Hand-over after the visit: two-handed camera stabiliser

The customer is a specialist maker of camera supports who sells through dealers. They want a handheld, motorised gimbal for mirrorless and small DSLR cameras. It must hold pan, tilt and roll, and also soften the bounce of walking. Plan for 1,000 a year.

What the users need
- Cameras of 0.7 to 1.6 kg with lens, centre of mass 25 to 35 mm above the base, on a 1/4-20 UNC screw. The mount must survive 25 N.
- Pan all round without winding up, tilt 75 degrees up and down, roll 45 degrees each way. Pan and tilt at 120 degrees/s.
- At 1.9 steps a second the hands bob about 15 mm each way. The suspension must not hit its ends, and the camera must move less than the hands.
- Four hours of ordinary shooting per charge. Battery changed and camera balanced without tools.
- Thumb control of pan and tilt without letting go. An assistant must also be able to use that control away from the rig.
- At most 2.1 kg without camera and 380 mm wide in use.
- Dry outdoor use with dust. No rain rating.

What it must fit
- The head must also go on their single handle: a dovetail rail 17 mm wide, 60-degree flanks, 6 mm high, with a cross slot 4 mm wide, 2 mm deep and 12 mm long for a safety screw.
- The grips must also clamp on 15 mm camera rods.
- Their 12.6 V charger has a 5.5 x 2.1 mm plug. Users want a 5 V, 1 A USB outlet.

Money
Factory cost aim is 450 euros, with no more than 30,000 euros for tooling. Dealers do repairs with hand tools.

The maker has machining, assembly and electronic test. Local suppliers offer casting, moulding, sheet work, extrusion, printing, springs, plating, anodising, motors and circuit boards.

## Design

**What the load asks**

The heaviest camera weighs 15.7 N. I estimate the frame that floats with it at 1.35 kg, so the suspension lifts about 28.9 N; with a 0.7 kg camera it lifts 20.1 N. A balance error of 3 mm is realistic by hand. On roll, which turns about 2 kg, that is 0.06 N m.

**Taking out the bounce**

1. *Two sprung parallelogram arms between the head and the grips.* A plain spring column soft enough for walking, at 0.18 N/mm, would stretch 28.9 / 0.18 = 160 mm under the load alone. A parallelogram with a slanting tension spring gives the same softness in a flat space and keeps the hub upright.

2. *Links of 96 mm.* The camera floats with the links 15 degrees down, and buffers end the sag at 10 degrees above level. That leaves 96 x (sin 15 + sin 10) = 41.5 mm. At 1.24 Hz the arms move about 1.7 times the hands' 15 mm, or 26 mm. Links of 60 mm would use all of their travel.

3. *A spring with initial tension.* Wire of 1.5 mm, 9.2 mm outside and 39 coils give 2.9 N/mm. At 15 degrees it pulls 25 + 2.9 x 20 = 83 N, which lifts up to 14.6 N per arm. Without the 25 N of initial tension the two arms would lift only about 20 N, and the rated camera would rest on the buffers. An M3 screw moves the spring's inner end 5.9 mm and sets the pair between about 19 and 29 N.

4. *Sealed, greased pivot bearings.* Sixteen bearings at about 5 N mm each drag 16 x 5 / 96 = 0.8 N at the hub, which stills the swing without a damper.

**Holding the horizon**

5. *Direct-drive motors.* Geared servos would be smaller, but half a degree of backlash is one per cent of a 50-degree picture. Direct drive has none, but it can hold only a balanced camera.

| Axis | Need | Rated torque | Current and voltage |
|---|---|---|---|
| Pan | about 0.08 N m to bring an estimated 0.01 kg m² to 120 degrees/s in 0.25 s | 0.22 N m | 0.63 A, 6.9 V |
| Roll | 0.06 N m for 3 mm of error | 0.13 N m | 0.72 A, 6.5 V |
| Tilt | 0.05 N m for 3 mm of error | 0.13 N m | 0.72 A, 6.5 V |

6. *One bearing pair for all three.* Two 10 x 19 x 5 bearings sit 8 mm between centres. Roll carries the camera about 108 mm ahead of them: 2.0 N m with the arm's own weight, so about 265 N a bearing. The 25 N load raises that to about 390 N, against a static rating of 840 N. The hollow shafts have a 6.5 mm bore for wires.

7. *Four balance slides.* The pan arm moves 31 mm, the cradle 23 mm and the camera clamp 42 mm. The camera plate sets fore and aft. Each locks by a cam lever, so these need no tools.

**Keeping wires out of the pan joint**

8. *Battery behind the roll motor.* In a grip, its wires would cross the arms and the pan joint, which would need a slip ring or a stop. At the back it also counterweights the camera. The pan stator is on the upper, moving side, so no wire crosses that joint. With the pan slide out, the battery sweeps 139 mm from the pan axis. On short, equal tubes the remote would come within 112 mm of that axis in the bounce, and the other grip within 134.5 mm at the buffers. So the remote's grip stands 30 mm further out and the other 11.6 mm. Silicone sleeves on the tubes, two and one, keep the grips there when their levers are open.

9. *Three 18650 cells.* At 11.1 V and 3.4 Ah they last four hours at 0.85 A. The pack slides off a dovetail, and a ball catch holds it when its lever is open.

10. *A radio remote with its own cell.* Two thumbscrews fix it to one grip, so an assistant can take it away. Its back is ABS for the antenna.

**Light frame, small tooling bill**

11. *Mill the frame from 6061-T6.* Casting the hub, link, end block, two arms and cradle would take six tools. At an assumed 10,000 euros each, that is twice the tooling limit. Milling needs only fixtures. Windows in the links and seven pockets in the roll arm save mass, with inside corners rounded for the cutter.

12. *Mould only what hands and cells need.* Grips are PA6-GF30, their caps TPE and the two battery shells ABS: four moulds. One grip serves both sides.

13. *Repeat pieces.* One link serves four places, one motor design two axes, one jaw five clamps, and one rail clamp both the head's foot and the camera plate.

**How the pieces are made**

- Milled 6061: hub, links, end blocks, arms, cradle, clamps, levers, camera plate, remote front and bar. Most are reached from a few square directions; the pan arm's controller bay needs an angle plate.
- Extruded 6063, sawn and finished: jaws and the three dovetail rails, each of constant section.
- Turned: aluminium motor housings, caps and grip tubes; stainless shafts, pivot pins, barrel pins, spring sliders and adjuster knobs; brass collars. Bearing seats are 0.01 mm under size.
- Moulded: grips, caps and battery shells, drafted and parted so that they draw.
- Cut from sheet: aluminium wire covers, ABS board covers. The remote's back is milled ABS.
- Coiled: arm and jaw springs.
- Bought: motor kits, bearings, cells, switches, sockets, display, joystick, plungers, sleeves and screws. Four FR4 boards are populated outside.

**Wires**

- Pan: three phase wires go from the arm to the upper part of the motor in a free loop.
- Roll and tilt: six phase wires and one four-core sensor lead run up the pan arm. Three end in the roll motor; the tilt three and the sensor lead pass through the roll shaft into a covered channel.
- Cradle: the sensor lead passes through the tilt shaft, with slack for the balance slide.

**Assembly**

1. Fit sliders, adjusters and bearings to the hub. Add lower links and end blocks, hook in the springs, then close each arm with its upper link.
2. Put the tubes through the grips, the longer one on the remote's side, push on their sleeves and screw them to the end blocks. Add the remote.
3. Build the motors: bearings, spacer and stator in the carrier; magnets, shaft and shim in the bell; then the collar joins them.
4. Screw the pan rail and foot to the pan motor. Add the pan arm, roll arm and cradle.
5. Thread the wires before fitting their plugs. Close the board covers last.
6. Clamp the head on the hub, slide on the battery, balance and tune.

Dealers reach the wires under taped or screwed covers. The grip bolt is under its soft cap.

**Check against the brief**

- Camera range 0.7 to 1.6 kg: to be tested. The arms need 20.1 to 28.9 N and give 19 to 29 N, so the upper end has less to spare than a spring's tolerance. Springs 5 per cent weak would float the heaviest camera 1.45 / 0.18 = 8 mm lower, which still leaves 33.5 mm for the bounce.
- Centre of mass 25 to 35 mm above the base: met: the cradle slide sets the camera's base 15.5 to 38.5 mm below the tilt axis, and 18 to 31 are needed with the cradle's estimated weight.
- 25 N on the mount: motor bearings met at 390 of 840 N; the whole unit to be tested.
- Roll: met, 90 degrees each way.
- Tilt: its range is 90 degrees each way, but a long lens pointed steeply down can meet the pan arm's foot, 89.5 mm below the tilt axis: at 75 degrees, one over about 68 mm wide that reaches more than 84 mm ahead. With the pan slide out, the pan motor reaches ahead of the foot, so cutting the foot back isn't enough: the roll axis must be raised or the lens sizes agreed with the customer, then tested.
- Pan all round: no wire or stop limits it, but the rig's own clearance isn't secure. Heavy cameras need the pan slide nearly out, and the battery then sweeps up to 139 mm from the pan axis. In the bounce the remote stays 112 + 30 = 142 mm away, and the other grip 134.5 + 11.6 = 146 mm even at the buffers. If the arms rise 30 mm instead of 26, battery and remote meet, so the remote's place must be reworked; the width leaves 5 mm. A lens that reaches out past 142 mm can still meet the remote, so to be tested with lenses.
- 120 degrees/s: to be tested with tuning.
- Bounce: 26 of 41.5 mm used, to be tested. At the step rate the camera still makes about three quarters of the hands' movement; faster jolts are cut more.
- Four hours: to be tested. It holds at 0.85 A with no reserve for ageing, but at full rated torque it is 2.6 hours, and the USB outlet shortens it, so a lower draw must be shown or larger cells fitted.
- Tool-free battery change and balancing: met on the cam levers, missed on the arms. Setting the spring lift takes a screwdriver or key, and the slotted camera screw a screwdriver; both need heads that fingers can turn.
- Thumb control, on or off the rig: met by a stick 27 mm above the grip; its radio range is to be tested.
- Mass: met, 1.84 of 2.1 kg estimated.
- Width: met, 375 of 380 mm with level links and the remote. Short tubes would make it 333 mm; clearing the battery adds 30 + 11.6 mm.
- Rail 17 x 6 mm at 60 degrees with its 4 x 2 x 12 mm slot, 15 mm rods, 1/4-20 UNC screw, 5.5 x 2.1 mm charger socket and 5 V, 1 A USB: met as drawn.
- Dry, dusty use: shielded bearings and narrow gaps, to be tested.
- Dealer repairs with hand tools: met for links, springs, grips and the controller, and only by exchange for bearings and magnets. These are pressed or bonded in, so dealers get whole motors, and hubs and end blocks with bearings and pivot pins fitted, as spares to screw in; each such repair costs more.
- Tooling: not costed. Four moulds at an assumed 6,000 euros and two extrusion dies at 1,000 would make 26,000 before milling fixtures; quotes must settle it.
- 450 euros: not costed. Repeated pieces, extruded rails, flat covers and bought motor kits serve it, but a priced parts list for 1,000 a year must show it.

Weak spots still open: the axes go limp when power is off; the customer must say whether they need locks. Peak torque needs 10 V, which a nearly empty pack cannot give; 9 V still gives roll 0.18 N m for its 0.06. The spring slider bears on a hub post only 2.5 mm thick and relies on grease; its wear must be worked out before release.

Also open: the unit has no proper stand and can topple with its camera. Before release it needs a separate one that the heaviest camera can't tip in any pose; carried along on the hub, its weight would be more than the arms can lift. How wide it must spread, how it clears the folded arms and how it holds the hub have to be worked out, and the model doesn't have it yet.

design.py (build123d, millimetres) builds the pieces and their assembly, and ends with product, the parts list, where each made piece names the folder of its shop programs. Its other words: bodies: what moves as one, the first standing still; joins: how the copies of a body hold; joints: a tree, each at 0 in the pose drawn; stops: copies that meet at the end of a range; loops: pins that close a linkage; couples: gears, screws, belts and cables; followers: pushed along until they touch; springs: their two ends; cables: drawn only; order: each copy with the way it comes from, and how far; show: about six seconds of the product at work; stands: false if it is held, hung or bolted down; beside: lies by the product; yearly: how many are made in a year; spec: the ratings, loads, sizes and flows of such a product; aside: pushed off its place meanwhile; drives: what moves each axis; tools: tool points with their payload. Part 1 of 4:

FILE: design.py
"""Five-axis handheld camera gimbal: three direct-drive motors on two sprung parallelogram arms."""
import functools
import math

from build123d import *


ARM_SLOPE = 34
GRIP_LEAN = 3
PAN_POSE, AHEAD = 25, 180   # at AHEAD the lens looks away from the operator
ROLL_POSE = 14          # roll arm from hanging plumb; level is 90
TILT_POSE = -7

# Threads and screw heads
PITCH = {2: 0.4, 2.5: 0.45, 3: 0.5, 4: 0.7, 5: 0.8}
CLEAR = {2: 2.3, 2.5: 2.8, 3: 3.4, 4: 4.5, 5: 5.5}
SINK = {2: 4.48, 3: 6.72}  # ISO 10642
PRESS = 0.01               # a bearing's seat under its size
PIN_OVER = 0.004           # a pin over its bearing's bore, k5

# Spring arms
LINK = 96
PIVOT_GAP = 22.5
HUB_PIVOT = 29.5
BLOCK_T = 17
LOBE_R = 7.5
PIVOT_BEARING = (6, 12, 4)      # MF126-2RS; seals and damping grease drag 5 N mm each, 0.8 N at the hub, which stills the arms' swing
PIVOT_FLANGE = (13.6, 0.8)
PIN_FLANGE = (7.6, 0.45)        # a stub pin is pressed into each bearing up to this flange; the screw draws the flange against the link, which holds it from turning
FORK_PLAY = 0.05                # a side, as the link goes on; the screws take it up in the bearings' end play
LINK_INSIDE = BLOCK_T + 2 * (PIVOT_FLANGE[1] + PIN_FLANGE[1] + FORK_PLAY)
LINK_W, LINK_PAD_W, PIVOT_HOLE = 26, 31, 4.1
EAR_R, LINK_TOP, LINK_CORNER, LINK_WEB = 5.2, 11.5, 10, 2.5
LINK_WAIST = [(10.5, -EAR_R), (15, -1), (56, -1), (60, -EAR_R)]
WEB_FROM, WEB_TO = 8, 84
WEB_NOTCH = (81, 7)
LINK_WINDOWS = [
    [(6.5, 6.8), (13, 6.8), (14.5, 4.5), (14.5, 0.8), (12.5, -1), (7, -1), (10.3, 2), (10.3, 3.6)],
    [(18, 4.4), (24.4, 4.4), (29, 1.2), (18, 1.2)],
    [(37, 1.2), (45, 7), (51, 7), (55, 4.6), (50.5, 1.2)],
    [(59, 2.6), (63, 6.8), (71, 6.8), (75.5, 2.6), (71, -2), (63, -2)],
    [(75.5, -2), (84.5, 6), (91, 6), (86.6, 1.8), (91, -2)],
]
LINK_PADS = [
    [(11, LINK_TOP), (15, 7.4), (25, 7.4), (28, 4.6), (35, 4.6), (42, LINK_TOP)],
    [(52, LINK_TOP), (56, 8.2), (60, 8.2), (61.5, 9.8), (72, 9.8), (75, 7), (79, 7), (WEB_TO, LINK_TOP)],
]
LINK_BADGE = [(11, 5), (17, 11), (22, 11), (24, 9.5), (28, 9.5), (30, 11), (35, 11), (42, 4)]
LINK_FLUTE = [(45, 10), (52, 2.5), (70, 2.5), (78, 9), (78, 17), (63, 17), (56, 10)]
RELIEF, WINDOW_R = 0.4, 1.25
HUB_WINDOW = [(23, 19), (10, 19), (-3.5, 4), (23, 4)]
HUB_SLOTS = [(24.5, 31, 6), (-1.3, 23, 6)]
HUB_RAILS = (33, 21)
HUB_FORK = (32.5, 20.5)         # floor and top of the room that lets the spring start near the pivots
HUB_POST = (25.5, 4)            # floor and lower end of the pocket in the fork; it leaves a thin post beside the adjuster, on which the slider can't wedge
ADJUSTER_X, ADJUSTER_SEAT, ADJUSTER_L = 20, 24.2, 35   # M3, greased; it floats in its holes and only lifts the slider
SLIDER_Y, SLIDER_TRAVEL = 9.5, (-0.5, 5.4)
SLIDER_D, SLIDER_H, SLIDER_ENDS = 9.4, 4.8, (-3, 16.3)   # along the slider, from the adjuster
SLIDER_NECK, SLIDER_PLAY = 5, 0.05                       # head and clevis bear on both faces of the hub's post, greased, and take the spring's pull and its moment
SLIDER_SLOT = (5.2, 1.6)                                 # width and corners; the head passes it turned upright
SLIDER_CLEVIS, SLIDER_BAR = (11.2, 2.5), 1.6             # start and width of the room for the hook, and the bar across it
KNOB_D, KNOB_T = 9, 4.3
KNOB_SLOT = (1.3, 1.2)          # for a screwdriver
BLOCK_OUT = 8.5
BLOCK_FORK = (10.4, 14.7)       # width and floor of the spring's fork
BLOCK_LUG, LUG_SEAT = (0.5, 28.5), (3.4, 11.7, 4)   # front and top of the lug in the fork; the bearing seats beside it are blind: reamed depth, drill, drilled depth
BLOCK_NOSE = (-18.2, 22.5, 27.2)                # tip, underside and top
BUFFER, BUFFER_REACH = (5, 4.2), 13.5           # two on each nose meet the upper link's web at full sag, 1.2 before the metal does
ANCHOR, ANCHOR_AT = (2, 8), (3.2, 25.7)         # the spring's two ends lie nearly alike to their pivots, which keeps the lift nearly even
HOOK_SLOT = (2.2, 20)                           # width and floor
SPRING_D, SPRING_WIRE, SPRING_COILS = 9.2, 1.5, 39
SPRING_TENSION, SPRING_GRADE = 25, "EN 10270-1 DH, 2090 MPa"   # initial tension in N, and the wire
SPRING_FREE = (SPRING_COILS + 1) * SPRING_WIRE + 2 * (SPRING_D - 2 * SPRING_WIRE) + SPRING_WIRE
ARM_RANGE = (-36.5, 44)         # from the pose: folded at 70.5 degrees down, to 10 degrees above level

# Grips
TUBE_D, TUBE_L, TUBE_BORE, TUBE_FLOOR = 15, (55.4, 37), 12.6, 6   # 15 mm camera rod; near and far length
TUBE_SLEEVE = (14.9, 17, 18.4)                             # two on the near tube and one on the far keep an open grip from sliding in
TUBE_LIP = (17, 1.2)                                       # keeps the grip on when its lever is open
TUBE_FLATS, TUBE_SUNK = 11, 2
GRIP_OUT = (53, 34.6)           # near and far; the battery sweeps 139 from the pan axis and passes inside both
CLAMP_W, CLAMP_R, CLAMP_FRONT = 15, 10, 14
CLAMP_STUD, CLAMP_SLIT = 10.5, (-3, 13.8, 1.8)
CLAMP_SCREW_SEAT = 12.1
GRIP_FOOT, TENON_TOP, TENON_FRONT = 17, 27, 12             # tenon
TENON_RELIEF = 1.7                                         # lets the grip down on its shoulder
GRIP_BOLT_X, GRIP_FLOOR = 3, 3.5
GRIP_W, GRIP_RIM, GRIP_TOP = 12, 98, 106
GRIP_ROWS = [(17, -15.2, 15.5), (25, -15.2, 15.6), (33, -15.3, 14.8), (41, -15.7, 12.8), (47, -16.2, 13.4), (53, -16.8, 14.2), (59, -17.4, 12.6),
             (66, -18.2, 10.8), (74, -19.2, 11.6), (83, -20.4, 12), (91, -21.5, 10.6), (99, -22.6, 10.6)]  # height, back, front
GRIP_OVAL = [(1, 0), (0.98, 0.8), (0.8, 1.2)]              # poles of a section, in half lengths and half widths
RIM = (-23.5, 12.5, 12.5)
GRIP_CORE = ((-12, 8.2, 8.2), (-19.5, 8.9, 9.2))
GRIP_NOSE = [(9, 17), (19.5, 17), (23.8, 21), (23.8, 30), (17, 37), (9, 39)]
GRIP_NOSE_W = 7
GRIP_SCOOP = [(13.6, 19.5), (18.5, 19.5), (21.5, 22.5), (21.5, 29), (16.2, 34.3), (13.6, 31.5)]
GRIP_TEXTURE, CHEQUER, RIB_PITCH, RIB_FROM, RIBS = 0.5, 3.2, 4.4, 51, 11
CAP_T, CAP_SKIRT, CAP_SQUEEZE = 2, 5, 0.3                  # a soft plug, prised out to reach the bolt
GRIP_WASHER = (4.3, 9, 0.8)

# Dovetails, jaws and cam levers
FLANK = 60
RAIL_H, RAIL_LAND, RAIL_HALF = 6, 0.5, 14
NARROW_HALF = BLOCK_T / 2
CLAMP_H, LIP_GAP, LEDGE = 14, 0.7, 12
JAW_L, JAW_T, JAW_H, JAW_HEEL, JAW_PLAY = 34, 5, 13.4, 2.1, 0.3
JAW_POCKET = (5, 3)
JAW_SPRING = (0.4, 4.6, 2.5, 6.5)                       # wire, outside, coils, free length; its 4 N open the jaw and keep an open lever where it is put
# Every cam is set 0.1 (a fifth of a turn) past touching, which gives about 480 N on the stud for 42 N at the thumb. A stud is set so, with the lever's
# tail in line, before its thread-locker cures; it ends STUD_PAST beyond the barrel pin's centre, which leaves two turns of the lever to take up wear.
STUD_X, STUD_Z, STUD_R, STUD_TAP, STUD_PAST = 6, 9, 1.5, 8.2, 1
TENSION_SEAT = (5.8, 9.2)                               # the levers of foot and plate clamp have no room to spin: a screw with a nylon patch sets them from the far side
RAIL_CLAMP_BOSS, JAW_CORNER = (10.5, 4.5), 4
LIP_DIMPLES, LIP_DIMPLE = (9.5, 10), (2.4, 0.6)
FOOT_KEY_SLOT = 12                                      # a set screw in the foot stands in this cross slot of the hub's rail, so a slack head can't slide off
CAM_R, CAM_CENTRE = 5.3, (-0.1, -0.6)
CAM_HIGH = CAM_R - CAM_CENTRE[1]
LEVER_W, LEVER_SLOT, LEVER_OPEN = 9, 3.6, 90
GRIP_LEVER_TUCK = 20            # its tail lies against the clamp's ring
LEVER_TAIL = [(0, 4.7), (8, 4.2), (16, 1.7), (21, 0.5), (23.5, 1.2), (23.8, -0.2), (20.8, -1.4), (14, -0.9), (8, -1.3), (3.4, -4.4)]
LEVER_WAIST, WAIST_R = [(6, 4.65), (18, 3), (25, 3.6)], 25
LEVER_RECESS, LEVER_RECESS_AT = [(4, 3), (13.5, 1), (4, -1.2)], 2.6
BARREL_D = 5
WASHER_D, WASHER_T = 9, 1       # DIN 7349 M3

# Camera plate: the narrow dovetail of the plate clamp below, a 1/4-20 UNC screw (ISO 1222) 4.5 above the pads
PLATE, PLATE_R = (64, 40, 4), 3
PLATE_SLOT, PLATE_ENTRY = (38, 5), 6.6                  # the screw's travel and the slot's width; its thread passes only at one end
PLATE_TROUGH = (9.2, 3.6)                               # for the screw's head
PLATE_PAD, PLATE_PAD_AT, PLATE_PAD_SUNK = (23, 9, 1), (14, 12), 0.5
CAMERA_THREAD, CAMERA_SCREW_HEAD, CAMERA_SCREW_OUT = (6.35, 1.27), (8.8, 3.2), 4.5
SAFETY_PIN, SAFETY_NOSE = (4, 8), (2.5, 1.5)            # they meet the clamp's ends until a finger presses one in
SAFETY_X, SAFETY_Y = 28.5, -1.5                         # off the centre line, so that they ride past the stud's hole in the clamp's floor
PLATE_LIES = (-48, 200)

# Motors: z runs from the bell's outer face into the motor
# The roll pair carries most: 2.0 N m from the rated camera, 265 N a bearing against a static rating of 840 N; 390 N from 2.5 kg.
MOTOR_BEARING = (10, 19, 5)     # 6800ZZ
BEARING_Z = (4.6, 12.6)
BELL_T, BELL_RIM, BELL_SPIGOT = 4.2, 4.6, 5.6
SHAFT_HEAD, SHAFT_SEAT, SHAFT_BORE, SHAFT_END = (11.8, 1), 10.2, 6.5, 19.8
MOTOR_SHIM = (10.05, 12)        # the collar clamps bell, shims and inner rings against the shaft's head
SHAFT_RELIEF, SHAFT_PITCH = (16.6, 17.4, 9.2), 0.5
NUT_D, NUT_T, NUT_SLOT, NUT_ROOM = 14, 2, (2, 0.75), (15, 1.6)
STATOR_BORE, STATOR_YOKE, STATOR_FROM, CARRIER_FROM = 22, 1.5, 5.7, 4.8
MOTOR_HOLES = (11, 7)
FOOT_HOLES = 13
LEAD_R, LEAD_HOLE, PAN_LEAD = 14, 4.5, (2.6, 7)
PAN_MOTOR = dict(d=54, yoke=1.5, stator=47, core=8, flange=16, back=21, flange_d=54)
SMALL_MOTOR = dict(d=41, yoke=1, stator=35.4, core=7, flange=14.8, back=18.5, flange_d=41.5)
MOTOR_SEAT = 41.6
TILT_LUG_Z, LUG_THREAD = 2.2, 6

# Pan arm: origin on the pan motor's top
PAN_RAIL, TILT_RAIL = (-21, 37), (-41, 16)
PAN_TRAVEL, TILT_TRAVEL, PLATE_TRAVEL = (-1, 30), (-3, 20), (-2, 40)
PAN_KEY_X, TILT_KEY_X, KEY_SLOT = -15, -10, (4, 2)      # a set screw stands clear in each slot and ends the travel
ARM_HALF, ARM_FRONT, ARM_LIP_END = 22.5, -43, 0
BATTERY_X = 65.5
UPRIGHT = (BATTERY_X - CLAMP_H, BATTERY_X - LIP_GAP)
SLOPE_X = 25
ROLL_Z, HEAD_UNDER = 103.5, 81.5
PAN_JAW_X, BATTERY_JAW_Z, BATTERY_STOP_Z = -26, 62, 74
CATCH, CATCH_AT = (5, 6), (-8.5, 48)                      # a ball plunger; 6 N draw the 2 N battery past it
CATCH_BALL, CATCH_OUT, CATCH_DIMPLE = 4, 0.9, 3.5
DOVETAIL_CUTTER = 12.7
CHANNEL_W, CHANNEL_X, CHANNEL_Z = 5, 53.5, (30, 80.5)
CONTACT, CONTACT_AT = (9, 7, 4.5), (5, 54)
PAD_SUNK, PIN_LANE = 0.4, (6.4, 1.4)                      # the live pads clear the arm, and the free pins the rail
ROLL_STOP, ROLL_NOTCH = (17, 65.5, 44.8), (28.5, 48)
BAY, BAY_DEPTH, BAY_SCREWS = (35, 40), 12, (15.5, 18)
BAY_COVER, COVER_T = (38, 43), 1                          # plastic: it is the radio's window
SHEET = 0.91
PAN_LEAD_HOLE = (-13, -10.5)
FOIL = 0.46
CONTROLLER, CONTROLLER_T, CONTROLLER_DEPTH = (33.5, 38.5), 1.2, 10.5
CONTROLLER_SCREWS, BOARD_PAD = [(-13.5, 0), (13.5, 0)], (8.4, 5)
CONTROLLER_PLUGS = {"pan": (-13.4, -7.6), "roll": (13.4, 7.6), "tilt": (13.4, -8.6), "sensor": (7.2, 16), "battery": (-1.6, -15)}
SWITCH_AT, SWITCH_BODY = (-3, -5.6), (9, 6, 6)

# Roll arm: origin on the roll axis, the tilt motor below it
ROLL_END, ROLL_BELL_X = (36.5, 47), 42.5
TILT_END, TILT_BELL_R, TILT_X = (68.5, 84.5), 59.5, -54
END_R, ROLL_ARM_EDGE = 23, -6
OUTER_BEND, INNER_BEND, INNER_CUT = 57, 30, 76.3
ROOM_D, ROLL_FLOOR = 36, 4
WIRE_WAY = (39.9, 80.8, 55, 3.6, 6)                       # x, radius, bend, width, depth
WINDOW_L, WINDOW_FLOOR = 20, 13
ROLL_POCKETS = [
    [(-27.5, 70.9), (-21, 70.9), (-21, 82.1), (-27.5, 82.1)],
    [(-18.5, 70.9), (-5.5, 70.9), (-5.5, 81.9), (-18.5, 82.1)],
    [(-3, 70.9), (5.5, 68.8), (9.5, 78.4), (-3, 81.6)],
    [(8, 67.7), (15.5, 63.7), (21.5, 72), (12, 77.4)],
    [(17.5, 62), (25.3, 54.3), (32, 62.2), (23.6, 70.4)],
    [(27.1, 52.5), (33.3, 45.8), (40, 49.7), (33.6, 60.2)],
    [(34.7, 43.4), (38.4, 34), (44.2, 34), (41.1, 47.3)],
]
POCKET_DEPTH, POCKET_R = 9, 2.45                          # corners
COVER_KNOB = (39.5, 30)
TILT_STOP = (-32, 10, 7)                                  # M3, class 12.9, as is the roll stop
CAP_D, CAP_H = 44, 1

# Cradle: origin on the tilt bell
CRADLE_HALF, CRADLE_UNDER, CRADLE_T, CRADLE_L = 19.5, -43, 6.5, 93.5
CRADLE_LEG_END, TILT_JAW_X, CRADLE_BEND, CRADLE_CORNER = -2, -18, 5.6, 5
CRADLE_RECESS = (34.4, 38, 0.5)
PLATE_CLAMP_Z = 86.5
CAMERA = (2, 0, 72)                                        # centre of mass of a balanced camera
TICKS, TICK_PITCH, TICK_FROM, TICK_LENGTHS = 29, 1.6, 40, (6.5, 4, 4, 4)
TICK = (0.82, 0.2, 0.6)                                    # width, depth, margin
SENSOR_BAY, SENSOR_Z, SENSOR_DEPTH = (21, 20), 25.5, 4.5
SENSOR, SENSOR_T, SENSOR_PLUG = (25.4, 30.4), 0.8, (-1.5, 0)  # plugged in first, then laid face down over the bay
SENSOR_SEAT = (0.1, 0.7)                                   # play and depth of the seat that squares the board to the axes
SENSOR_COVER, SENSOR_SCREWS = (27, 32), (10, 12.5)
LEAD_GROOVE = (2.8, 2.3)                                   # the board squeezes the lead's sleeve in it
LEAD_TROUGH = 32                                           # in the tilt rail; it ends outside the tilt stop's circle

# Battery: origin at the lower edge of its front, x toward the back
BATTERY_Z, BATTERY_BOX, BATTERY_WALL, BATTERY_R = 38, (42, 48, 82), 2, 3.5
BATTERY_SEAM = BATTERY_BOX[0] / 2
BATTERY_RAIL, BATTERY_RAIL_SCREWS = (1, BATTERY_STOP_Z - BATTERY_Z), (6, 30)
RAIL_LEAD_IN = (4, 1)                                             # on the flanks for the jaw, and on the face for the catch
SHELL_SCREWS = [(y, z) for y in (-12, 12) for z in (4.6, 77.4)]
BOSS_WEB = (11.5, 13)                                             # the bosses are cored from both ends up to it
CELL_D, CELL_L, CELL_Z = 18.4, 65, 8.5
CELLS = [(30.2, -9.3), (30.2, 9.3), (11.7, 11.2)]
CELL_RIBS, PACK_PAD = (22, 60), (30, 26, 0.9)                     # the foam presses the pack into the front ribs
GAUGE_X, GAUGE_T, GAUGE_Y, GAUGE_Z = 7, 1.6, (-21.3, 0.5), (7.3, 77)
GAUGE_SCREWS = [(-3.5, 24), (-3.5, 49)]
GAUGE_PLUG, GAUGE_PLUG_PITCH, GAUGE_OUTLET = (-3.5, 57), 2.5, (-2, 16)   # the cells' JST XH plug: minus, both taps, plus
LAMP_X, LAMPS = 9.3, (60, 65, 70, 75)
BUTTON_AT, BUTTON_D, SOCKETS_SUNK = (12.3, 50), 10.5, 0.6
USB_AT, USB = (12.3, 35), (6.4, 13.4)          # USB type A
JACK_AT, JACK = (14.1, 14.4), (11, 9)          # 5.5 x 2.1 charging socket, DC-005, for the 12.6 V charger
SOCKET_MOUTH, USB_LEGS, JACK_LEGS = SOCKETS_SUNK - BATTERY_BOX[1] / 2, (10.3, 13.1), [(13.7, 0, 90), (7.7, 0, 90), (10.7, 4.7, 0)]   # from the mouth

# Remote: origin at the lower edge of its face, z into the case
REMOTE, REMOTE_SEAM, REMOTE_R, REMOTE_WALL = (44, 63, 16), 8.5, 4, 2
REMOTE_SKIN, REMOTE_SILL, REMOTE_EDGE = 1.5, 6.5, 0.6
SCALLOPS, SCALLOP_DEPTH = [[(-1, 41), (0.5, 41), (2.5, 43), (2.5, 53), (0.5, 55), (-1, 55)], [(-1, 17), (5, 21), (7, 24), (7, 32), (5, 34), (-1, 34)]], 0.7
TONGUE = (17.3, 19.9, 7, 13.2)
REMOTE_X, REMOTE_CLAMP_Z = -24, (96, 106.5)
REMOTE_CLAMP_BACK = -27
REMOTE_CLAMP_HALF, REMOTE_CLAMP_END, REMOTE_BAR = 19, -2, (6.5, 17, 8)
THUMB_Y, THUMB_Z, THUMB_HEAD = 15.7, 100.5, (9.4, 10)
CLAMP_THUMB, COVER_THUMB, THUMB_HOLE = (4, 25), (3, 10), 4.3
REMOTE_FEET = (-19.7, 14.2)
REMOTE_SCREWS = [(-18.6, 3.5), (18.6, 3.5), (-17.5, 59.3), (17.5, 59.3), (0, 57.5)]
REMOTE_SIDE_SCREW = (47.5, 10.8)
DISPLAY_Y, DISPLAY = 46.5, (25, 13)
DISPLAY_PANEL = (28, 13.5, 1.5)                            # 0.96 inch TFT, 160 x 80
STICK_Y, STICK_D = 27, 21
REC_AT, REC_D = (13.5, 13.5), 11
KEYS, KEY = [(0, 11.5), (-13.5, 13.5)], (9, 5.5)
REMOTE_USB_Y = 24
REMOTE_BOARD, REMOTE_BOARD_T = (34, 7.5, 54), 1.2
REMOTE_CELL, REMOTE_CELL_Y, PAD_T = (30, 22, 4), 19, 0.5
REMOTE_POSTS = [(-13.5, 33), (13.5, 33)]
REMOTE_CELL_LEADS, REMOTE_RIBBON = (1.5, 36.8), (10, DISPLAY_Y)

TOP = (Align.CENTER, Align.CENTER, Align.MAX)
BOTTOM = (Align.CENTER, Align.CENTER, Align.MIN)
RUN = 1 / math.tan(math.radians(FLANK))
SLOPE_SIN, SLOPE_COS = math.sin(math.radians(ARM_SLOPE)), math.cos(math.radians(ARM_SLOPE))
HUB_TOP = PIVOT_GAP + LOBE_R
CLAMP_FLOOR_X = BATTERY_X - RAIL_H
CARRIER_X = ROLL_BELL_X + SMALL_MOTOR["back"]
CARRIER_R = TILT_BELL_R + SMALL_MOTOR["back"]
MOTOR_PATTERN = [(sx * MOTOR_HOLES[0], sy * MOTOR_HOLES[1]) for sx in (1, -1) for sy in (1, -1)]


# Features that many pieces share

def outline(points, radius=0):
    """A face through the points; radius rounds all corners, or those that a dictionary names by number."""
    with BuildSketch(mode=Mode.PRIVATE) as sketch:
        turn = sum(a[0] * b[1] - a[1] * b[0] for a, b in zip(points, [*points[1:], points[0]]))
        Polygon(*(points if turn > 0 else points[::-1]), align=None)
        for k, r in (radius if isinstance(radius, dict) else dict.fromkeys(range(len(points)), radius)).items():
            if r:
                fillet(sketch.vertices().sort_by_distance((*points[k], 0))[0], r)
    return sketch.sketch


def span(x0, x1, y0, y1, radius=0):
    return outline([(x0, y0), (x1, y0), (x1, y1), (x0, y1)], radius)


def tapped(d, depth):
    """A blind thread with its core hole, down from each location."""
    Cylinder(d / 2, depth, align=TOP, mode=Mode.SUBTRACT)
    Cylinder((d - PITCH[d]) / 2, depth + 2 * PITCH[d], align=TOP, mode=Mode.SUBTRACT)


def bored(d, depth):
    Cylinder(d / 2, depth, align=TOP, mode=Mode.SUBTRACT)


def sunk(d, depth):
    """A clearance hole for a countersunk screw."""
    bored(CLEAR[d], depth)
    Cone(CLEAR[d] / 2, SINK[d] / 2, (SINK[d] - CLEAR[d]) / 2, align=TOP, mode=Mode.SUBTRACT)


def lead_in(d, size=0.3):
    Cone(d / 2, d / 2 + size, size, align=TOP, mode=Mode.SUBTRACT)


def facing(origin, normal, x_dir=None):
    return Location(Plane(origin, x_dir, normal) if x_dir else Plane(origin, z_dir=normal))


def turned(profile):
    """Revolves a list of (radius, z) about z."""
    revolve(Plane.XZ * outline(profile), Axis.Z)


def ring(bore, outside, z0, z1, chamfer=0):
    """The section of a ring, with a chamfer at each end of its bore."""
    edges = [(bore / 2, z1 - chamfer), (bore / 2, z0 + chamfer)] if chamfer else []
    return [(bore / 2 + chamfer, z0), (outside / 2, z0), (outside / 2, z1), (bore / 2 + chamfer, z1), *edges]


def flank_y(half, z):
    return half - (RAIL_H - RAIL_LAND - z) * RUN


def rail_section(half):
    side = [(flank_y(half, 0), 0), (half, RAIL_H - RAIL_LAND), (half, RAIL_H)]
    return side + [(-y, z) for y, z in side[::-1]]


def cut_groove(at, half, x0, x1):
    """The dovetail groove of a clamp, open toward the jaw."""
    section = outline([(-30, -1), (flank_y(half, -1), -1), (flank_y(half, RAIL_H), RAIL_H), (-30, RAIL_H)])
    extrude(at * (Plane.YZ.offset(x0) * section), x1 - x0, mode=Mode.SUBTRACT)


def cut_jaw_seat(at, half, x0, x1, stud=True):
    """The ledge that a jaw hooks over, and the thread of its stud."""
    side, heel = JAW_PLAY - half, JAW_HEEL - half
    section = outline([(-30, -1), (side, -1), (side, LEDGE), (heel, LEDGE), (heel, CLAMP_H + 8), (-30, CLAMP_H + 8)])
    extrude(at * (Plane.YZ.offset(x0) * section), x1 - x0, mode=Mode.SUBTRACT)
    if stud:
        with Locations(at * facing((STUD_X, side, STUD_Z), (0, -1, 0))):
            tapped(3, STUD_TAP)


def pivot_bores(points, blind=False):
    for side in (1, -1):
        with Locations(*[facing((x, y, side * BLOCK_T / 2), (0, 0, side)) for x, y in points]):
            bored(PIVOT_BEARING[1] - PRESS, LUG_SEAT[0] if blind else BLOCK_T)
            bored(*LUG_SEAT[1:])
            lead_in(PIVOT_BEARING[1] - PRESS)


def upright(x, y):
    """A place in the spring base whose z runs outward, with y up."""
    return facing((x, y, 0), (1, 0, 0), (0, 0, -1))


# Spring base: x runs outward, y up, z along the pivots

SLIDER_WAY = (SLIDER_Y + SLIDER_TRAVEL[0] - SLIDER_H / 2, SLIDER_Y + SLIDER_TRAVEL[1] + SLIDER_H / 2)


def make_hub():
    reach = HUB_PIVOT + LOBE_R
    with BuildPart() as hub:
        with BuildSketch():
            add(span(-reach, reach, -LOBE_R, HUB_TOP, LOBE_R))
            for turn in (0, 180):
                middle = (HUB_WINDOW[0][1] + HUB_WINDOW[2][1]) / 2
                add(Pos(0, middle) * Rot(0, 0, turn) * Pos(0, -middle) * outline(HUB_WINDOW, {0: 1.7, 1: 5, 2: 2.5, 3: 1.7}), mode=Mode.SUBTRACT)
            for y, length, width in HUB_SLOTS:
                with Locations((0, y)):
                    SlotOverall(length, width, mode=Mode.SUBTRACT)
        extrude(amount=BLOCK_T / 2, both=True)
        for length, y, up in zip(HUB_RAILS, (HUB_TOP, -LOBE_R), (1, -1)):
            extrude(Plane((0, y, 0), (0, 0, 1), (-up, 0, 0)) * outline(rail_section(NARROW_HALF)), length / 2, both=True)
        pivot_bores([(s * HUB_PIVOT, y) for s in (1, -1) for y in (0, PIVOT_GAP)])
        with BuildSketch(facing((0, HUB_TOP + RAIL_H, 0), (0, 1, 0), (0, 0, 1))):
            SlotOverall(FOOT_KEY_SLOT, KEY_SLOT[0])
        extrude(amount=-KEY_SLOT[1], mode=Mode.SUBTRACT)
        for side in (1, -1):
            slot = span(-SLIDER_SLOT[0] / 2, SLIDER_SLOT[0] / 2, *SLIDER_WAY, SLIDER_SLOT[1])
            fork = span(-BLOCK_FORK[0] / 2, BLOCK_FORK[0] / 2, -2 * LOBE_R, HUB_FORK[1], 2.5)
            pocket = span(-BLOCK_FORK[0] / 2, BLOCK_FORK[0] / 2, HUB_POST[1], HUB_FORK[1], 2.5)
            for x, opening in ((HUB_WINDOW[0][0] - 2, slot), (HUB_FORK[0], fork), (HUB_POST[0], pocket)):
                extrude(Plane((side * x, 0, 0), (0, 0, -side), (side, 0, 0)) * opening, 20, mode=Mode.SUBTRACT)
            with Locations(facing((side * ADJUSTER_X, HUB_TOP, 0), (0, 1, 0))):
                bored(6, HUB_TOP - ADJUSTER_SEAT)
                bored(CLEAR[3], 15)
            with Locations(facing((side * ADJUSTER_X, -LOBE_R, 0), (0, -1, 0))):
                bored(CLEAR[3], 15)
    return hub.part


def make_link():
    ends = (-EAR_R, LINK + EAR_R)
    with BuildPart() as link:
        side = [(ends[0], -EAR_R), *LINK_WAIST, (ends[1], -EAR_R), (ends[1], LINK_TOP), (ends[0], LINK_TOP)]
        extrude(outline(side, {0: EAR_R, 1: 4, 2: 4, 3: 4, 4: 4, 5: EAR_R, 6: LINK_CORNER, 7: LINK_CORNER}), LINK_W / 2, both=True)
        for pad in LINK_PADS:
            extrude(outline(pad, dict.fromkeys(range(1, len(pad) - 1), 1.7)), LINK_PAD_W / 2, both=True)
        with BuildSketch(Plane.XZ.offset(-LINK_TOP - 1)):
            add(span(-10, WEB_FROM, -LINK_INSIDE / 2, LINK_INSIDE / 2, 1.7))
            add(span(WEB_TO, LINK + 10, -LINK_INSIDE / 2, LINK_INSIDE / 2, 1.7))
            with Locations((WEB_NOTCH[0] + 5, 0)):
                SlotCenterToCenter(10, 2 * WEB_NOTCH[1])
        extrude(amount=LINK_WEB + 2, mode=Mode.SUBTRACT)
        extrude(span(-10, LINK + 10, -10, LINK_TOP - LINK_WEB), LINK_INSIDE / 2, both=True, mode=Mode.SUBTRACT)
        for window in LINK_WINDOWS:
            extrude(outline(window, WINDOW_R), LINK_W, both=True, mode=Mode.SUBTRACT)
        with BuildSketch(Plane.XZ.offset(-LINK_TOP)):
            add(outline(LINK_BADGE + [(x, -y) for x, y in LINK_BADGE[::-1]], 1.7))
            for s in (1, -1):
                add(outline([(x, s * y) for x, y in LINK_FLUTE], WINDOW_R))
        extrude(amount=RELIEF, mode=Mode.SUBTRACT)
        with Locations((0, 0, LINK_W / 2), (LINK, 0, LINK_W / 2)):
            bored(PIVOT_HOLE, LINK_W)
    return link.part


BUFFER_AT = Vector(0, PIVOT_GAP) + Vector(-BUFFER_REACH, LINK_TOP - LINK_WEB - BUFFER[0] / 2).rotate(Axis.Z, ARM_RANGE[1] - ARM_SLOPE)


def make_end_block():
    (tip, under, top), (fork, floor) = BLOCK_NOSE, BLOCK_FORK
    with BuildPart() as block:
        side = [(-LOBE_R, -LOBE_R), (BLOCK_OUT, -LOBE_R), (BLOCK_OUT, HUB_TOP), (-4, HUB_TOP), (tip, top), (tip, under), (-LOBE_R, under)]
        with BuildSketch(Plane.XY.offset(-BLOCK_T / 2)):
            add(outline(side, {0: LOBE_R, 1: 4, 2: 6, 5: 2.5, 6: 4.2}))
            with Locations(BUFFER_AT):
                Circle(BUFFER[0] / 2 + 0.05, mode=Mode.SUBTRACT)
        extrude(amount=BLOCK_T)
        pivot_bores([(0, 0)])
        pivot_bores([(0, PIVOT_GAP)], blind=True)
        with Locations((*ANCHOR_AT, BLOCK_T / 2)):
            bored(ANCHOR[0] + 0.1, BLOCK_T)
        for y, back in ((floor, BLOCK_LUG[0]), (BLOCK_LUG[1], BLOCK_OUT + 2)):
            extrude(Plane.XZ.offset(-y) * span(tip - 2, back, -fork / 2, fork / 2, 1.7), -HUB_TOP, mode=Mode.SUBTRACT)
        extrude(span(0, BLOCK_OUT + 1, HOOK_SLOT[1], HUB_TOP + 1), HOOK_SLOT[0] / 2, both=True, mode=Mode.SUBTRACT)
        face = Plane((BLOCK_OUT, PIVOT_GAP / 2, 0), (0, 0, -1), (1, 0, 0))
        extrude(face * span(-TUBE_FLATS / 2 - 0.05, TUBE_FLATS / 2 + 0.05, -TUBE_D / 2 - 0.2, TUBE_D / 2 + 0.2, 2), -TUBE_SUNK, mode=Mode.SUBTRACT)
        with Locations(face):
            bored(5, 20)
    return block.part


PIN_R = (PIVOT_BEARING[0] + PIN_OVER) / 2
PIN_ENDS = (PIVOT_FLANGE[1] - PIVOT_BEARING[2], PIVOT_FLANGE[1] + PIN_FLANGE[1])
PIN_PROFILE = [(2, PIN_ENDS[0]), (PIN_R - 0.3, PIN_ENDS[0]), (PIN_R, PIN_ENDS[0] + 0.3), (PIN_R, PIVOT_FLANGE[1]), (PIN_FLANGE[0] / 2, PIVOT_FLANGE[1]),
               (PIN_FLANGE[0] / 2, PIN_ENDS[1] - 0.25), (PIN_FLANGE[0] / 2 - 0.25, PIN_ENDS[1]), (2, PIN_ENDS[1])]


def make_pivot_pin():
    with BuildPart() as pin:
        turned(PIN_PROFILE)
    return pin.part


SLIDER_WAIST = (HUB_WINDOW[0][0] - ADJUSTER_X - SLIDER_PLAY, HUB_POST[0] - ADJUSTER_X + SLIDER_PLAY)
SLIDER_PROFILE = [(0, SLIDER_ENDS[0]), (SLIDER_D / 2 - 0.3, SLIDER_ENDS[0]), (SLIDER_D / 2, SLIDER_ENDS[0] + 0.3), (SLIDER_D / 2, SLIDER_WAIST[0]), (SLIDER_NECK / 2, SLIDER_WAIST[0]),
                  (SLIDER_NECK / 2, SLIDER_WAIST[1]), (SLIDER_D / 2, SLIDER_WAIST[1]), (SLIDER_D / 2, SLIDER_ENDS[1] - 0.3), (SLIDER_D / 2 - 0.3, SLIDER_ENDS[1]), (0, SLIDER_ENDS[1])]


def make_spring_slider():
    (start, width), end = SLIDER_CLEVIS, SLIDER_ENDS[1]
    with BuildPart() as slider:
        turned(SLIDER_PROFILE)
        Box(2 * SLIDER_D, SLIDER_H, 4 * end, mode=Mode.INTERSECT)
        with Locations(facing((0, SLIDER_H / 2, 0), (0, 1, 0))):
            bored(3, SLIDER_H)
        with BuildSketch(Plane.XZ):
            add(span(-width / 2, width / 2, start, end - SLIDER_BAR, width / 2 - 0.05))
        extrude(amount=SLIDER_H, both=True, mode=Mode.SUBTRACT)
        for s in (1, -1):
            extrude(Plane.XZ.offset(s * SLIDER_BAR / 2) * span(-width / 2, width / 2, end - SLIDER_BAR - width / 2, end + 1), s * SLIDER_H, mode=Mode.SUBTRACT)
    return slider.part


KNOB_PROFILE = [(1.5, 0), (KNOB_D / 2 - 0.4, 0), (KNOB_D / 2, 0.4), (KNOB_D / 2, KNOB_T - 0.4), (KNOB_D / 2 - 0.4, KNOB_T), (1.5, KNOB_T)]


def make_adjuster_knob():
    with BuildPart() as knob:
        turned(KNOB_PROFILE)
        Box(KNOB_D + 2, *KNOB_SLOT, align=BOTTOM, mode=Mode.SUBTRACT)
    return knob.part


BLOCK_AT = Vector(HUB_PIVOT + LINK * SLOPE_COS, -LINK * SLOPE_SIN)
SPRING_SEATS = (Vector(ADJUSTER_X + SLIDER_ENDS[1] - SLIDER_BAR / 2, SLIDER_Y), BLOCK_AT + Vector(ANCHOR_AT))
SPRING_WAY = (SPRING_SEATS[1] - SPRING_SEATS[0]).normalized()
HOOK_PAST = (ANCHOR[0] + SPRING_WIRE) / 2
SPRING_L = round((SPRING_SEATS[1] - SPRING_SEATS[0]).length + 2 * HOOK_PAST, 1)


def make_arm_spring():
    mean = SPRING_D - SPRING_WIRE
    with BuildPart() as spring:
        with Locations((0, 0, mean / 2), (0, 0, SPRING_L - mean / 2)):
            Torus(mean / 2, SPRING_WIRE / 2 - 0.05, rotation=(90, 0, 0))
        Box(2 * SPRING_D, 2 * SPRING_D, SPRING_L, align=BOTTOM, mode=Mode.INTERSECT)
        extrude(Plane.XZ * span(-SPRING_D, 0, mean / 2 - 1, SPRING_L - mean / 2 + 1), SPRING_D, both=True, mode=Mode.SUBTRACT)
        turned(ring(SPRING_D - 2 * SPRING_WIRE, SPRING_D, mean - SPRING_WIRE / 2, SPRING_L - mean + SPRING_WIRE / 2))
    return spring.part


# Grips: origin on the tube's axis, which runs along y

def tube_profile(length):
    return [(CLEAR[5] / 2, 0), (TUBE_D / 2 - 0.32, 0), (TUBE_D / 2 - 0.02, 0.3), (TUBE_D / 2 - 0.02, length - TUBE_LIP[1]),
            (TUBE_LIP[0] / 2, length - TUBE_LIP[1]), (TUBE_LIP[0] / 2, length - 0.4), (TUBE_LIP[0] / 2 - 0.4, length),
            (TUBE_BORE / 2 + 0.3, length), (TUBE_BORE / 2, length - 0.3), (TUBE_BORE / 2, TUBE_FLOOR), (CLEAR[5] / 2, TUBE_FLOOR)]


def grip_tube(length):
    with BuildPart() as tube:
        turned(tube_profile(length))
        for s in (1, -1):
            extrude(span(s * TUBE_FLATS / 2, s * TUBE_D, -TUBE_D, TUBE_D), TUBE_SUNK + 0.2, mode=Mode.SUBTRACT)
    return tube.part


def make_long_grip_tube():
    return grip_tube(TUBE_L[0])


def make_grip_tube():
    return grip_tube(TUBE_L[1])


def make_grip_clamp():
    x, z, slit = CLAMP_SLIT
    with BuildPart() as clamp:
        with BuildSketch(Plane.XZ):
            Circle(CLAMP_R)
            tangent = Vector(CLAMP_R, 0).rotate(Axis.Z, -16)
            add(outline([(-CLAMP_R, 0), (tangent.X, tangent.Y), (CLAMP_FRONT, 12.5), (CLAMP_FRONT, GRIP_FOOT), (TENON_FRONT, GRIP_FOOT),
                         (TENON_FRONT, TENON_TOP - 0.6), (TENON_FRONT - 0.6, TENON_TOP), (0.6 - CLAMP_R, TENON_TOP), (-CLAMP_R, TENON_TOP - 0.6)]))
            add(outline([(x, 0), (x + slit, 0), (x + slit, z + slit), (-15, z + slit), (-15, z), (x, z)], {2: slit / 2}), mode=Mode.SUBTRACT)
            Circle(TUBE_D / 2, mode=Mode.SUBTRACT)
            with Locations((TENON_FRONT, GRIP_FOOT + TENON_RELIEF)):
                Circle(TENON_RELIEF, mode=Mode.SUBTRACT)
        extrude(amount=CLAMP_W / 2, both=True)
        with Locations(facing((CLAMP_FRONT, 0, CLAMP_STUD), (1, 0, 0))):
            bored(6, CLAMP_FRONT - CLAMP_SCREW_SEAT)
            bored(3, CLAMP_FRONT - x - slit / 2)
        with Locations(facing((-CLAMP_R, 0, CLAMP_STUD), (-1, 0, 0))):
            bored(CLEAR[3], CLAMP_R + x + slit / 2)
        with Locations((GRIP_BOLT_X, 0, TENON_TOP)):
            tapped(4, 9.8)
    return clamp.part


def grip_half(z, back, front, half):
    """Half of a full oval, with about two degrees of draft at the parting."""
    middle, long = (back + front) / 2, (front - back) / 2
    poles = [*GRIP_OVAL, *[(-x, y) for x, y in GRIP_OVAL[::-1]]]
    with BuildSketch(Plane.XY.offset(z), mode=Mode.PRIVATE) as sketch:
        with BuildLine():
            Bezier(*[(middle + x * long, y * half) for x, y in poles])
            Line((back, 0), (front, 0))
        make_face()
    return sketch.sketch


def grip_oval(back, front, half):
    with BuildSketch(mode=Mode.PRIVATE) as sketch:
        add(grip_half(0, back, front, half))
        mirror(about=Plane.XZ)
    return sketch.sketch


def grip_back(z):
    a, b = next((a, b) for a, b in zip(GRIP_ROWS, GRIP_ROWS[1:]) if z <= b[0])
    return a[1] + (b[1] - a[1]) * (z - a[0]) / (b[0] - a[0])


@functools.cache
def grip_side():
    """The solid half of a grip on +y, with its ribs, chequered panel and nose."""
    parting = Plane((0, -1, 0), (1, 0, 0), (0, -1, 0))
    with BuildPart(mode=Mode.PRIVATE) as under:
        loft([grip_half(z, back + GRIP_TEXTURE, front - GRIP_TEXTURE, GRIP_W - GRIP_TEXTURE) for z, back, front in GRIP_ROWS])
    with BuildPart(mode=Mode.PRIVATE) as texture:
        for z in (RIB_FROM + k * RIB_PITCH for k in range(RIBS)):
            extrude(parting * span(-25, grip_back(z) + 6.5, z - 0.8, z + 0.8), -16, taper=-1.5)
        with BuildSketch(parting):  # the chequer ends where the mould's halves no longer draw from it
            spots = [(i * CHEQUER - 11.5, j * CHEQUER + 43) for i in range(7) for j in range(17) if (i + j) % 2]
            with Locations(*[(x, z) for x, z in spots if x > grip_back(z) + 10.3 and (x > -2.5 or z > 48)]):
                Rectangle(CHEQUER - 0.3, CHEQUER - 0.3)
            border = [(grip_back(96) + 7.6, 96.5), (grip_back(70) + 7.6, 70), (grip_back(40) + 7.6, 39), (8, 39), (8, 39.9), (grip_back(40) + 8.5, 39.9),
                      (grip_back(70) + 8.5, 70), (grip_back(96) + 8.5, 96.5)]
            add(outline(border, {2: 11, 5: 10.1}))
        extrude(amount=-16)
        add(under.part, mode=Mode.SUBTRACT)
    with BuildPart(mode=Mode.PRIVATE) as side:
        loft([grip_half(z, back, front, GRIP_W) for z, back, front in GRIP_ROWS])
        add(texture.part, mode=Mode.SUBTRACT)
        extrude(grip_half(GRIP_RIM, *RIM), GRIP_TOP - GRIP_RIM)
        with BuildPart() as nose:
            extrude(Plane.XZ * outline([(x, max(z, GRIP_FOOT + 0.4)) for x, z in GRIP_NOSE], {1: 3, 2: 5, 3: 5, 4: 5}), -GRIP_NOSE_W, taper=2)
        extrude(Plane.XZ.offset(-1.6) * outline(GRIP_SCOOP, 1.2), -14, taper=-2, mode=Mode.SUBTRACT)
    return side.part


def grip_cores():
    """The room in a grip, and the socket for the clamp's tenon with the bolt's hole."""
    with BuildPart(mode=Mode.PRIVATE) as room:
        loft([Pos(0, 0, z) * grip_oval(*size) for z, size in zip((TENON_TOP + GRIP_FLOOR, GRIP_TOP), GRIP_CORE)], ruled=True)
    with BuildPart(mode=Mode.PRIVATE) as socket:
        extrude(Pos(0, 0, TENON_TOP) * span(-CLAMP_R - 0.03, TENON_FRONT + 0.03, -CLAMP_W / 2 - 0.03, CLAMP_W / 2 + 0.03), GRIP_FOOT - TENON_TOP, taper=-0.6)
        with Locations((GRIP_BOLT_X, 0, TENON_TOP)):
            Cone(CLEAR[4] / 2 + 0.05, CLEAR[4] / 2, GRIP_FLOOR, align=BOTTOM)
        extrude(Pos(0, 0, TENON_TOP) * span(TENON_FRONT - 2.2, TENON_FRONT, -3.5, 3.5, 0.8), 10, taper=1)  # cores out the nose's root
    return room.part, socket.part


def make_grip():
    with BuildPart() as grip:
        add(grip_side())
        mirror(about=Plane.XZ)
        for core in grip_cores():
            add(core, mode=Mode.SUBTRACT)
    return grip.part


def core_at(z, inset):
    part = (z - TENON_TOP - GRIP_FLOOR) / (GRIP_TOP - TENON_TOP - GRIP_FLOOR)
    back, front, half = (a + (b - a) * part for a, b in zip(*GRIP_CORE))
    return Pos(0, 0, z) * grip_oval(back + inset, front - inset, half - inset)


def grip_cap_bodies():
    top, low = GRIP_TOP - 0.3, GRIP_TOP - CAP_T - CAP_SKIRT
    with BuildPart(mode=Mode.PRIVATE) as plug:
        loft([core_at(low, 0.15), core_at(top - CAP_T - 1, 0.15), core_at(top - CAP_T, -CAP_SQUEEZE), core_at(top, -CAP_SQUEEZE)], ruled=True)
    with BuildPart(mode=Mode.PRIVATE) as hollow:
        loft([core_at(low, 1.6), core_at(top - CAP_T, 1.9)], ruled=True)
    return plug.part, hollow.part


def make_grip_cap():
    plug, hollow = grip_cap_bodies()
    with BuildPart() as cap:
        add(plug)
        add(hollow, mode=Mode.SUBTRACT)
    return cap.part


# Clamps: z rises from the rail's root, the jaw lies toward -y

def cam_lever(tuck):
    """The tail lies along x; cam and slot are turned from it by the tuck."""
    with BuildPart() as lever:
        with BuildSketch():
            with Locations(Vector(CAM_CENTRE).rotate(Axis.Z, tuck)):
                Circle(CAM_R)
            add(outline(LEVER_TAIL, {1: 30, 2: 30, 3: 5, 4: 0.5, 5: 0.5, 6: 5, 7: 30, 8: 7}))
            Circle(BARREL_D / 2, mode=Mode.SUBTRACT)
        extrude(amount=LEVER_W / 2, both=True)
        extrude(Rot(0, 0, tuck) * outline([(-8, -8), (STUD_R, -8), (STUD_R, 8), (-2.5, 8), (-2.5, STUD_R), (-8, STUD_R)]), LEVER_SLOT / 2, both=True, mode=Mode.SUBTRACT)
        for s in (1, -1):
            waist = [(x, s * y) for x, y in (*LEVER_WAIST, (LEVER_WAIST[2][0], 6), (LEVER_WAIST[0][0], 6))]
            extrude(Plane.XZ * outline(waist, {1: WAIST_R}), 8, both=True, mode=Mode.SUBTRACT)
            extrude(Pos(0, 0, s * LEVER_RECESS_AT) * outline(LEVER_RECESS, 0.85), s * 3, mode=Mode.SUBTRACT)
    return lever.part


def make_lever():
    return cam_lever(0)


def make_grip_lever():
    return cam_lever(GRIP_LEVER_TUCK)


BARREL_PROFILE = [(0, -LEVER_W / 2), (BARREL_D / 2 - 0.32, -LEVER_W / 2), (BARREL_D / 2 - 0.02, 0.3 - LEVER_W / 2),
                  (BARREL_D / 2 - 0.02, LEVER_W / 2 - 0.3), (BARREL_D / 2 - 0.32, LEVER_W / 2), (0, LEVER_W / 2)]


def make_barrel_pin():
    with BuildPart() as pin:
        turned(BARREL_PROFILE)
        with Locations(facing((0, BARREL_D / 2, 0), (0, 1, 0))):
            bored(3, BARREL_D)
    return pin.part


JAW_SECTION = [(-JAW_T + 0.6, LIP_GAP), (-flank_y(0, LIP_GAP) - 0.35, LIP_GAP), (-flank_y(0, LIP_GAP + 0.6), LIP_GAP + 0.6), (-flank_y(0, RAIL_H), RAIL_H),
               (-flank_y(0, RAIL_H), LEDGE), (JAW_HEEL, LEDGE), (JAW_HEEL, JAW_H), (-JAW_T + 0.6, JAW_H), (-JAW_T, JAW_H - 0.6), (-JAW_T, LIP_GAP + 0.6)]


def make_jaw():
    with BuildPart() as jaw:
        extrude(Plane.YZ * outline(JAW_SECTION), JAW_L / 2, both=True)
        extrude(span(-JAW_L / 2, JAW_L / 2, -JAW_T, JAW_T, {0: JAW_CORNER, 1: JAW_CORNER}), CLAMP_H, mode=Mode.INTERSECT)
        with Locations(facing((STUD_X, -JAW_T, STUD_Z), (0, -1, 0))):
            bored(CLEAR[3], JAW_T)
        with Locations(facing((STUD_X, -flank_y(0, RAIL_H), STUD_Z), (0, 1, 0))):
            bored(*JAW_POCKET)
    return jaw.part


JAW_SPRING_L = round(JAW_POCKET[1] + flank_y(0, RAIL_H) + JAW_PLAY, 2)


def make_jaw_spring():
    wire, outside = JAW_SPRING[:2]
    with BuildPart() as spring:
        turned(ring(outside - 2 * wire, outside, 0, JAW_SPRING_L))
    return spring.part


def make_rail_clamp():
    side = NARROW_HALF + JAW_CORNER
    with BuildPart() as clamp:
        with BuildSketch(Plane.XY.offset(LIP_GAP)):
            add(span(-JAW_L / 2, JAW_L / 2, -NARROW_HALF, side, {2: JAW_CORNER, 3: JAW_CORNER}))
            with Locations((0, RAIL_CLAMP_BOSS[0])):
                Circle(RAIL_CLAMP_BOSS[1])
        extrude(amount=CLAMP_H - LIP_GAP)
        cut_groove(Pos(), NARROW_HALF, -JAW_L, JAW_L)
        cut_jaw_seat(Pos(), NARROW_HALF, -JAW_L, JAW_L, stud=False)
        with Locations(facing((STUD_X, JAW_L, STUD_Z), (0, 1, 0))):
            bored(TENSION_SEAT[0], JAW_L - TENSION_SEAT[1])
            bored(CLEAR[3], 2 * JAW_L)
        with Locations(*[facing((s * LIP_DIMPLES[0], LIP_DIMPLES[1], LIP_GAP), (0, 0, -1)) for s in (1, -1)]):
            bored(*LIP_DIMPLE)
        with Locations(*[facing((s * FOOT_HOLES, 0, RAIL_H), (0, 0, -1)) for s in (1, -1)]):
            sunk(3, CLAMP_H)
        with Locations(facing((0, RAIL_CLAMP_BOSS[0] + 1, LIP_GAP), (0, 0, -1))):
            bored(4.2, 2)
        with Locations((0, 0, CLAMP_H)):
            bored(SHAFT_HEAD[0] + 0.1, SHAFT_HEAD[1] + 0.2)
            bored(3, CLAMP_H)
    return clamp.part


PLATE_PADS = [(sx * PLATE_PAD_AT[0], sy * PLATE_PAD_AT[1], PLATE_PAD_SUNK - PLATE[2]) for sx in (1, -1) for sy in (1, -1)]

def make_camera_plate():
    (length, width, thick), (travel, slot) = PLATE, PLATE_SLOT
    with BuildPart() as plate:
        extrude(span(-length / 2, length / 2, -width / 2, width / 2, PLATE_R), -thick)
        extrude(Plane.YZ * outline(rail_section(NARROW_HALF)), length / 2, both=True)
        with BuildSketch():
            SlotCenterToCenter(travel, slot)
            with Locations((travel / 2, 0)):
                Circle(PLATE_ENTRY / 2)
        extrude(amount=RAIL_H, both=True, mode=Mode.SUBTRACT)
        with BuildSketch(Plane.XY.offset(RAIL_H)):
            SlotCenterToCenter(travel, PLATE_TROUGH[0])
        extrude(amount=-PLATE_TROUGH[1], mode=Mode.SUBTRACT)
        with BuildSketch(Plane.XY.offset(-thick)):
            with Locations(*[(x, y) for x, y, _ in PLATE_PADS]):
                SlotOverall(PLATE_PAD[0] + 0.3, PLATE_PAD[1] + 0.3)
        extrude(amount=PLATE_PAD_SUNK, mode=Mode.SUBTRACT)
        with Locations((SAFETY_X, SAFETY_Y, RAIL_H), (-SAFETY_X, SAFETY_Y, RAIL_H)):
            bored(SAFETY_PIN[0] + 0.1, SAFETY_PIN[1])
    return plate.part


def make_plate_pad():
    with BuildPart() as pad:
        with BuildSketch():
            SlotOverall(*PLATE_PAD[:2])
        extrude(amount=-PLATE_PAD[2])
    return pad.part


CAMERA_SCREW_NECK = RAIL_H - PLATE_TROUGH[1] + PLATE[2]
CAMERA_SCREW_L = CAMERA_SCREW_NECK + PLATE_PAD[2] - PLATE_PAD_SUNK + CAMERA_SCREW_OUT


def make_camera_screw():
    (head, high), r, neck, start = CAMERA_SCREW_HEAD, CAMERA_THREAD[0] / 2, PLATE_SLOT[1] / 2 - 0.15, -CAMERA_SCREW_NECK - 0.2
    with BuildPart() as screw:
        turned([(0, -CAMERA_SCREW_L), (r - 0.7, -CAMERA_SCREW_L), (r, 0.7 - CAMERA_SCREW_L), (r, start), (neck, start), (neck, 0), (head / 2, 0), (head / 2, high - 0.4), (head / 2 - 0.4, high), (0, high)])
        with Locations((0, 0, high)):
            Box(head + 1, 1.6, 1.6, align=TOP, mode=Mode.SUBTRACT)
    return screw.part


def make_safety_pin():
    (d, length), (nose, out) = SAFETY_PIN, SAFETY_NOSE
    with BuildPart() as pin:
        turned([(0, -length), (d / 2, -length), (d / 2, 0), (nose / 2, 0), (nose / 2, out - 0.2), (nose / 2 - 0.2, out), (0, out)])
    return pin.part


def key_slot(x0, x1):
    with BuildSketch(Plane.XY.offset(RAIL_H), mode=Mode.PRIVATE) as slot:
        with Locations(((x0 + x1) / 2, 0)):
            SlotOverall(x1 - x0 + 3, KEY_SLOT[0])
    extrude(slot.sketch, -KEY_SLOT[1], mode=Mode.SUBTRACT)


def make_pan_rail():
    with BuildPart() as rail:
        extrude(Plane.YZ.offset(PAN_RAIL[0]) * outline(rail_section(RAIL_HALF)), PAN_RAIL[1] - PAN_RAIL[0])
        key_slot(PAN_KEY_X + PAN_TRAVEL[0], PAN_KEY_X + PAN_TRAVEL[1])
        with Locations(*[(x, y, RAIL_H) for x, y in MOTOR_PATTERN]):
            sunk(3, RAIL_H)
    return rail.part


def make_tilt_rail():
    with BuildPart() as rail:
        extrude(Plane.YZ.offset(TILT_RAIL[0]) * outline(rail_section(RAIL_HALF)), TILT_RAIL[1] - TILT_RAIL[0])
        key_slot(TILT_KEY_X - TILT_TRAVEL[1], TILT_KEY_X - TILT_TRAVEL[0])
        with Locations(*[(x, y, RAIL_H) for x, y in MOTOR_PATTERN]):
            sunk(3, RAIL_H)
        with Locations(facing((0, 0, 0), (0, 0, -1))):
            bored(SHAFT_HEAD[0] + 0.1, 3)
        with BuildSketch():  # trough for the sensor's lead
            with Locations((-LEAD_TROUGH / 2, 0)):
                SlotCenterToCenter(LEAD_TROUGH, 3.4)
        extrude(amount=2.4, mode=Mode.SUBTRACT)
    return rail.part


def contact_face(play=0):
    return span(-CONTACT[0] / 2 - play, CONTACT[0] / 2 + play, -CONTACT[1] / 2 - play, CONTACT[1] / 2 + play, 1.7)


def make_battery_rail():
    with BuildPart() as rail:
        extrude(Plane.YZ.offset(BATTERY_RAIL[0]) * outline(rail_section(RAIL_HALF)), BATTERY_RAIL[1] - BATTERY_RAIL[0])
        with Locations(*[(x, 0, RAIL_H) for x in BATTERY_RAIL_SCREWS]):
            bored(3, RAIL_H)
        extrude(Pos(CONTACT_AT[1] - BATTERY_Z, CONTACT_AT[0]) * Rot(0, 0, 90) * contact_face(0.03), RAIL_H, mode=Mode.SUBTRACT)
        lane = span(CONTACT_AT[1] - BATTERY_Z, BATTERY_RAIL[1], CONTACT_AT[0] - PIN_LANE[0] / 2, CONTACT_AT[0] + PIN_LANE[0] / 2)
        extrude(Pos(0, 0, RAIL_H) * lane, -PIN_LANE[1], mode=Mode.SUBTRACT)
        (flank, face), end = RAIL_LEAD_IN, BATTERY_RAIL[1]
        for s in (1, -1):
            extrude(outline([(end - flank - 1, s * (RAIL_HALF + 1)), (end + 1, s * (RAIL_HALF - flank - 1)), (end + 1, s * (RAIL_HALF + 1))]), RAIL_H, mode=Mode.SUBTRACT)
        extrude(Plane.XZ * outline([(end - face, RAIL_H), (end, RAIL_H - face), (end, RAIL_H)]), RAIL_HALF, both=True, mode=Mode.SUBTRACT)
        with Locations((CATCH_AT[1] - BATTERY_Z, CATCH_AT[0], RAIL_H)):
            Cone(0, CATCH_DIMPLE / 2, CATCH_DIMPLE / 2, align=TOP, mode=Mode.SUBTRACT)
    return rail.part


# Motors

def bell_profile(motor):
    r, bore = motor["d"] / 2, SHAFT_SEAT / 2
    spigot = r - motor["yoke"] - 0.02
    return [(bore + 0.2, 0), (r - 0.5, 0), (r, 0.5), (r, BELL_RIM - 0.2), (r - 0.2, BELL_RIM), (spigot, BELL_RIM), (spigot, BELL_SPIGOT - 0.3), (spigot - 0.3, BELL_SPIGOT),
            (spigot - 1.3, BELL_SPIGOT), (spigot - 1.3, BELL_T), (bore, BELL_T), (bore, 0.2)]


def make_pan_bell():
    with BuildPart() as bell:
        turned(bell_profile(PAN_MOTOR))
        with Locations((FOOT_HOLES, 0, BELL_T), (-FOOT_HOLES, 0, BELL_T)):
            bored(3, BELL_T)
    return bell.part


def make_motor_bell():
    with BuildPart() as bell:
        turned(bell_profile(SMALL_MOTOR))
        with Locations(*[(x, y, BELL_T) for x, y in MOTOR_PATTERN]):
            bored(3, BELL_T)
        with Locations(facing((0, SMALL_MOTOR["d"] / 2, TILT_LUG_Z), (0, 1, 0))):
            tapped(2.5, LUG_THREAD)
    return bell.part


def carrier_profile(motor):
    seat, tube, r = (MOTOR_BEARING[1] - PRESS) / 2, STATOR_BORE / 2 - 0.02, motor["flange_d"] / 2
    shoulder, web = STATOR_FROM + motor["core"], (BEARING_Z[0] + MOTOR_BEARING[2], BEARING_Z[1])
    return [(seat + 0.3, CARRIER_FROM), (tube - 0.3, CARRIER_FROM), (tube, CARRIER_FROM + 0.3), (tube, shoulder), (tube + 0.5, shoulder), (tube + 0.5, motor["flange"]),
            (r - 0.3, motor["flange"]), (r, motor["flange"] + 0.3), (r, motor["back"] - 0.5), (r - 0.5, motor["back"]), (seat + 0.4, motor["back"]), (seat, motor["back"] - 0.4),
            (seat, web[1]), (seat - 1, web[1]), (seat - 1, web[0]), (seat, web[0]), (seat, CARRIER_FROM + 0.3)]
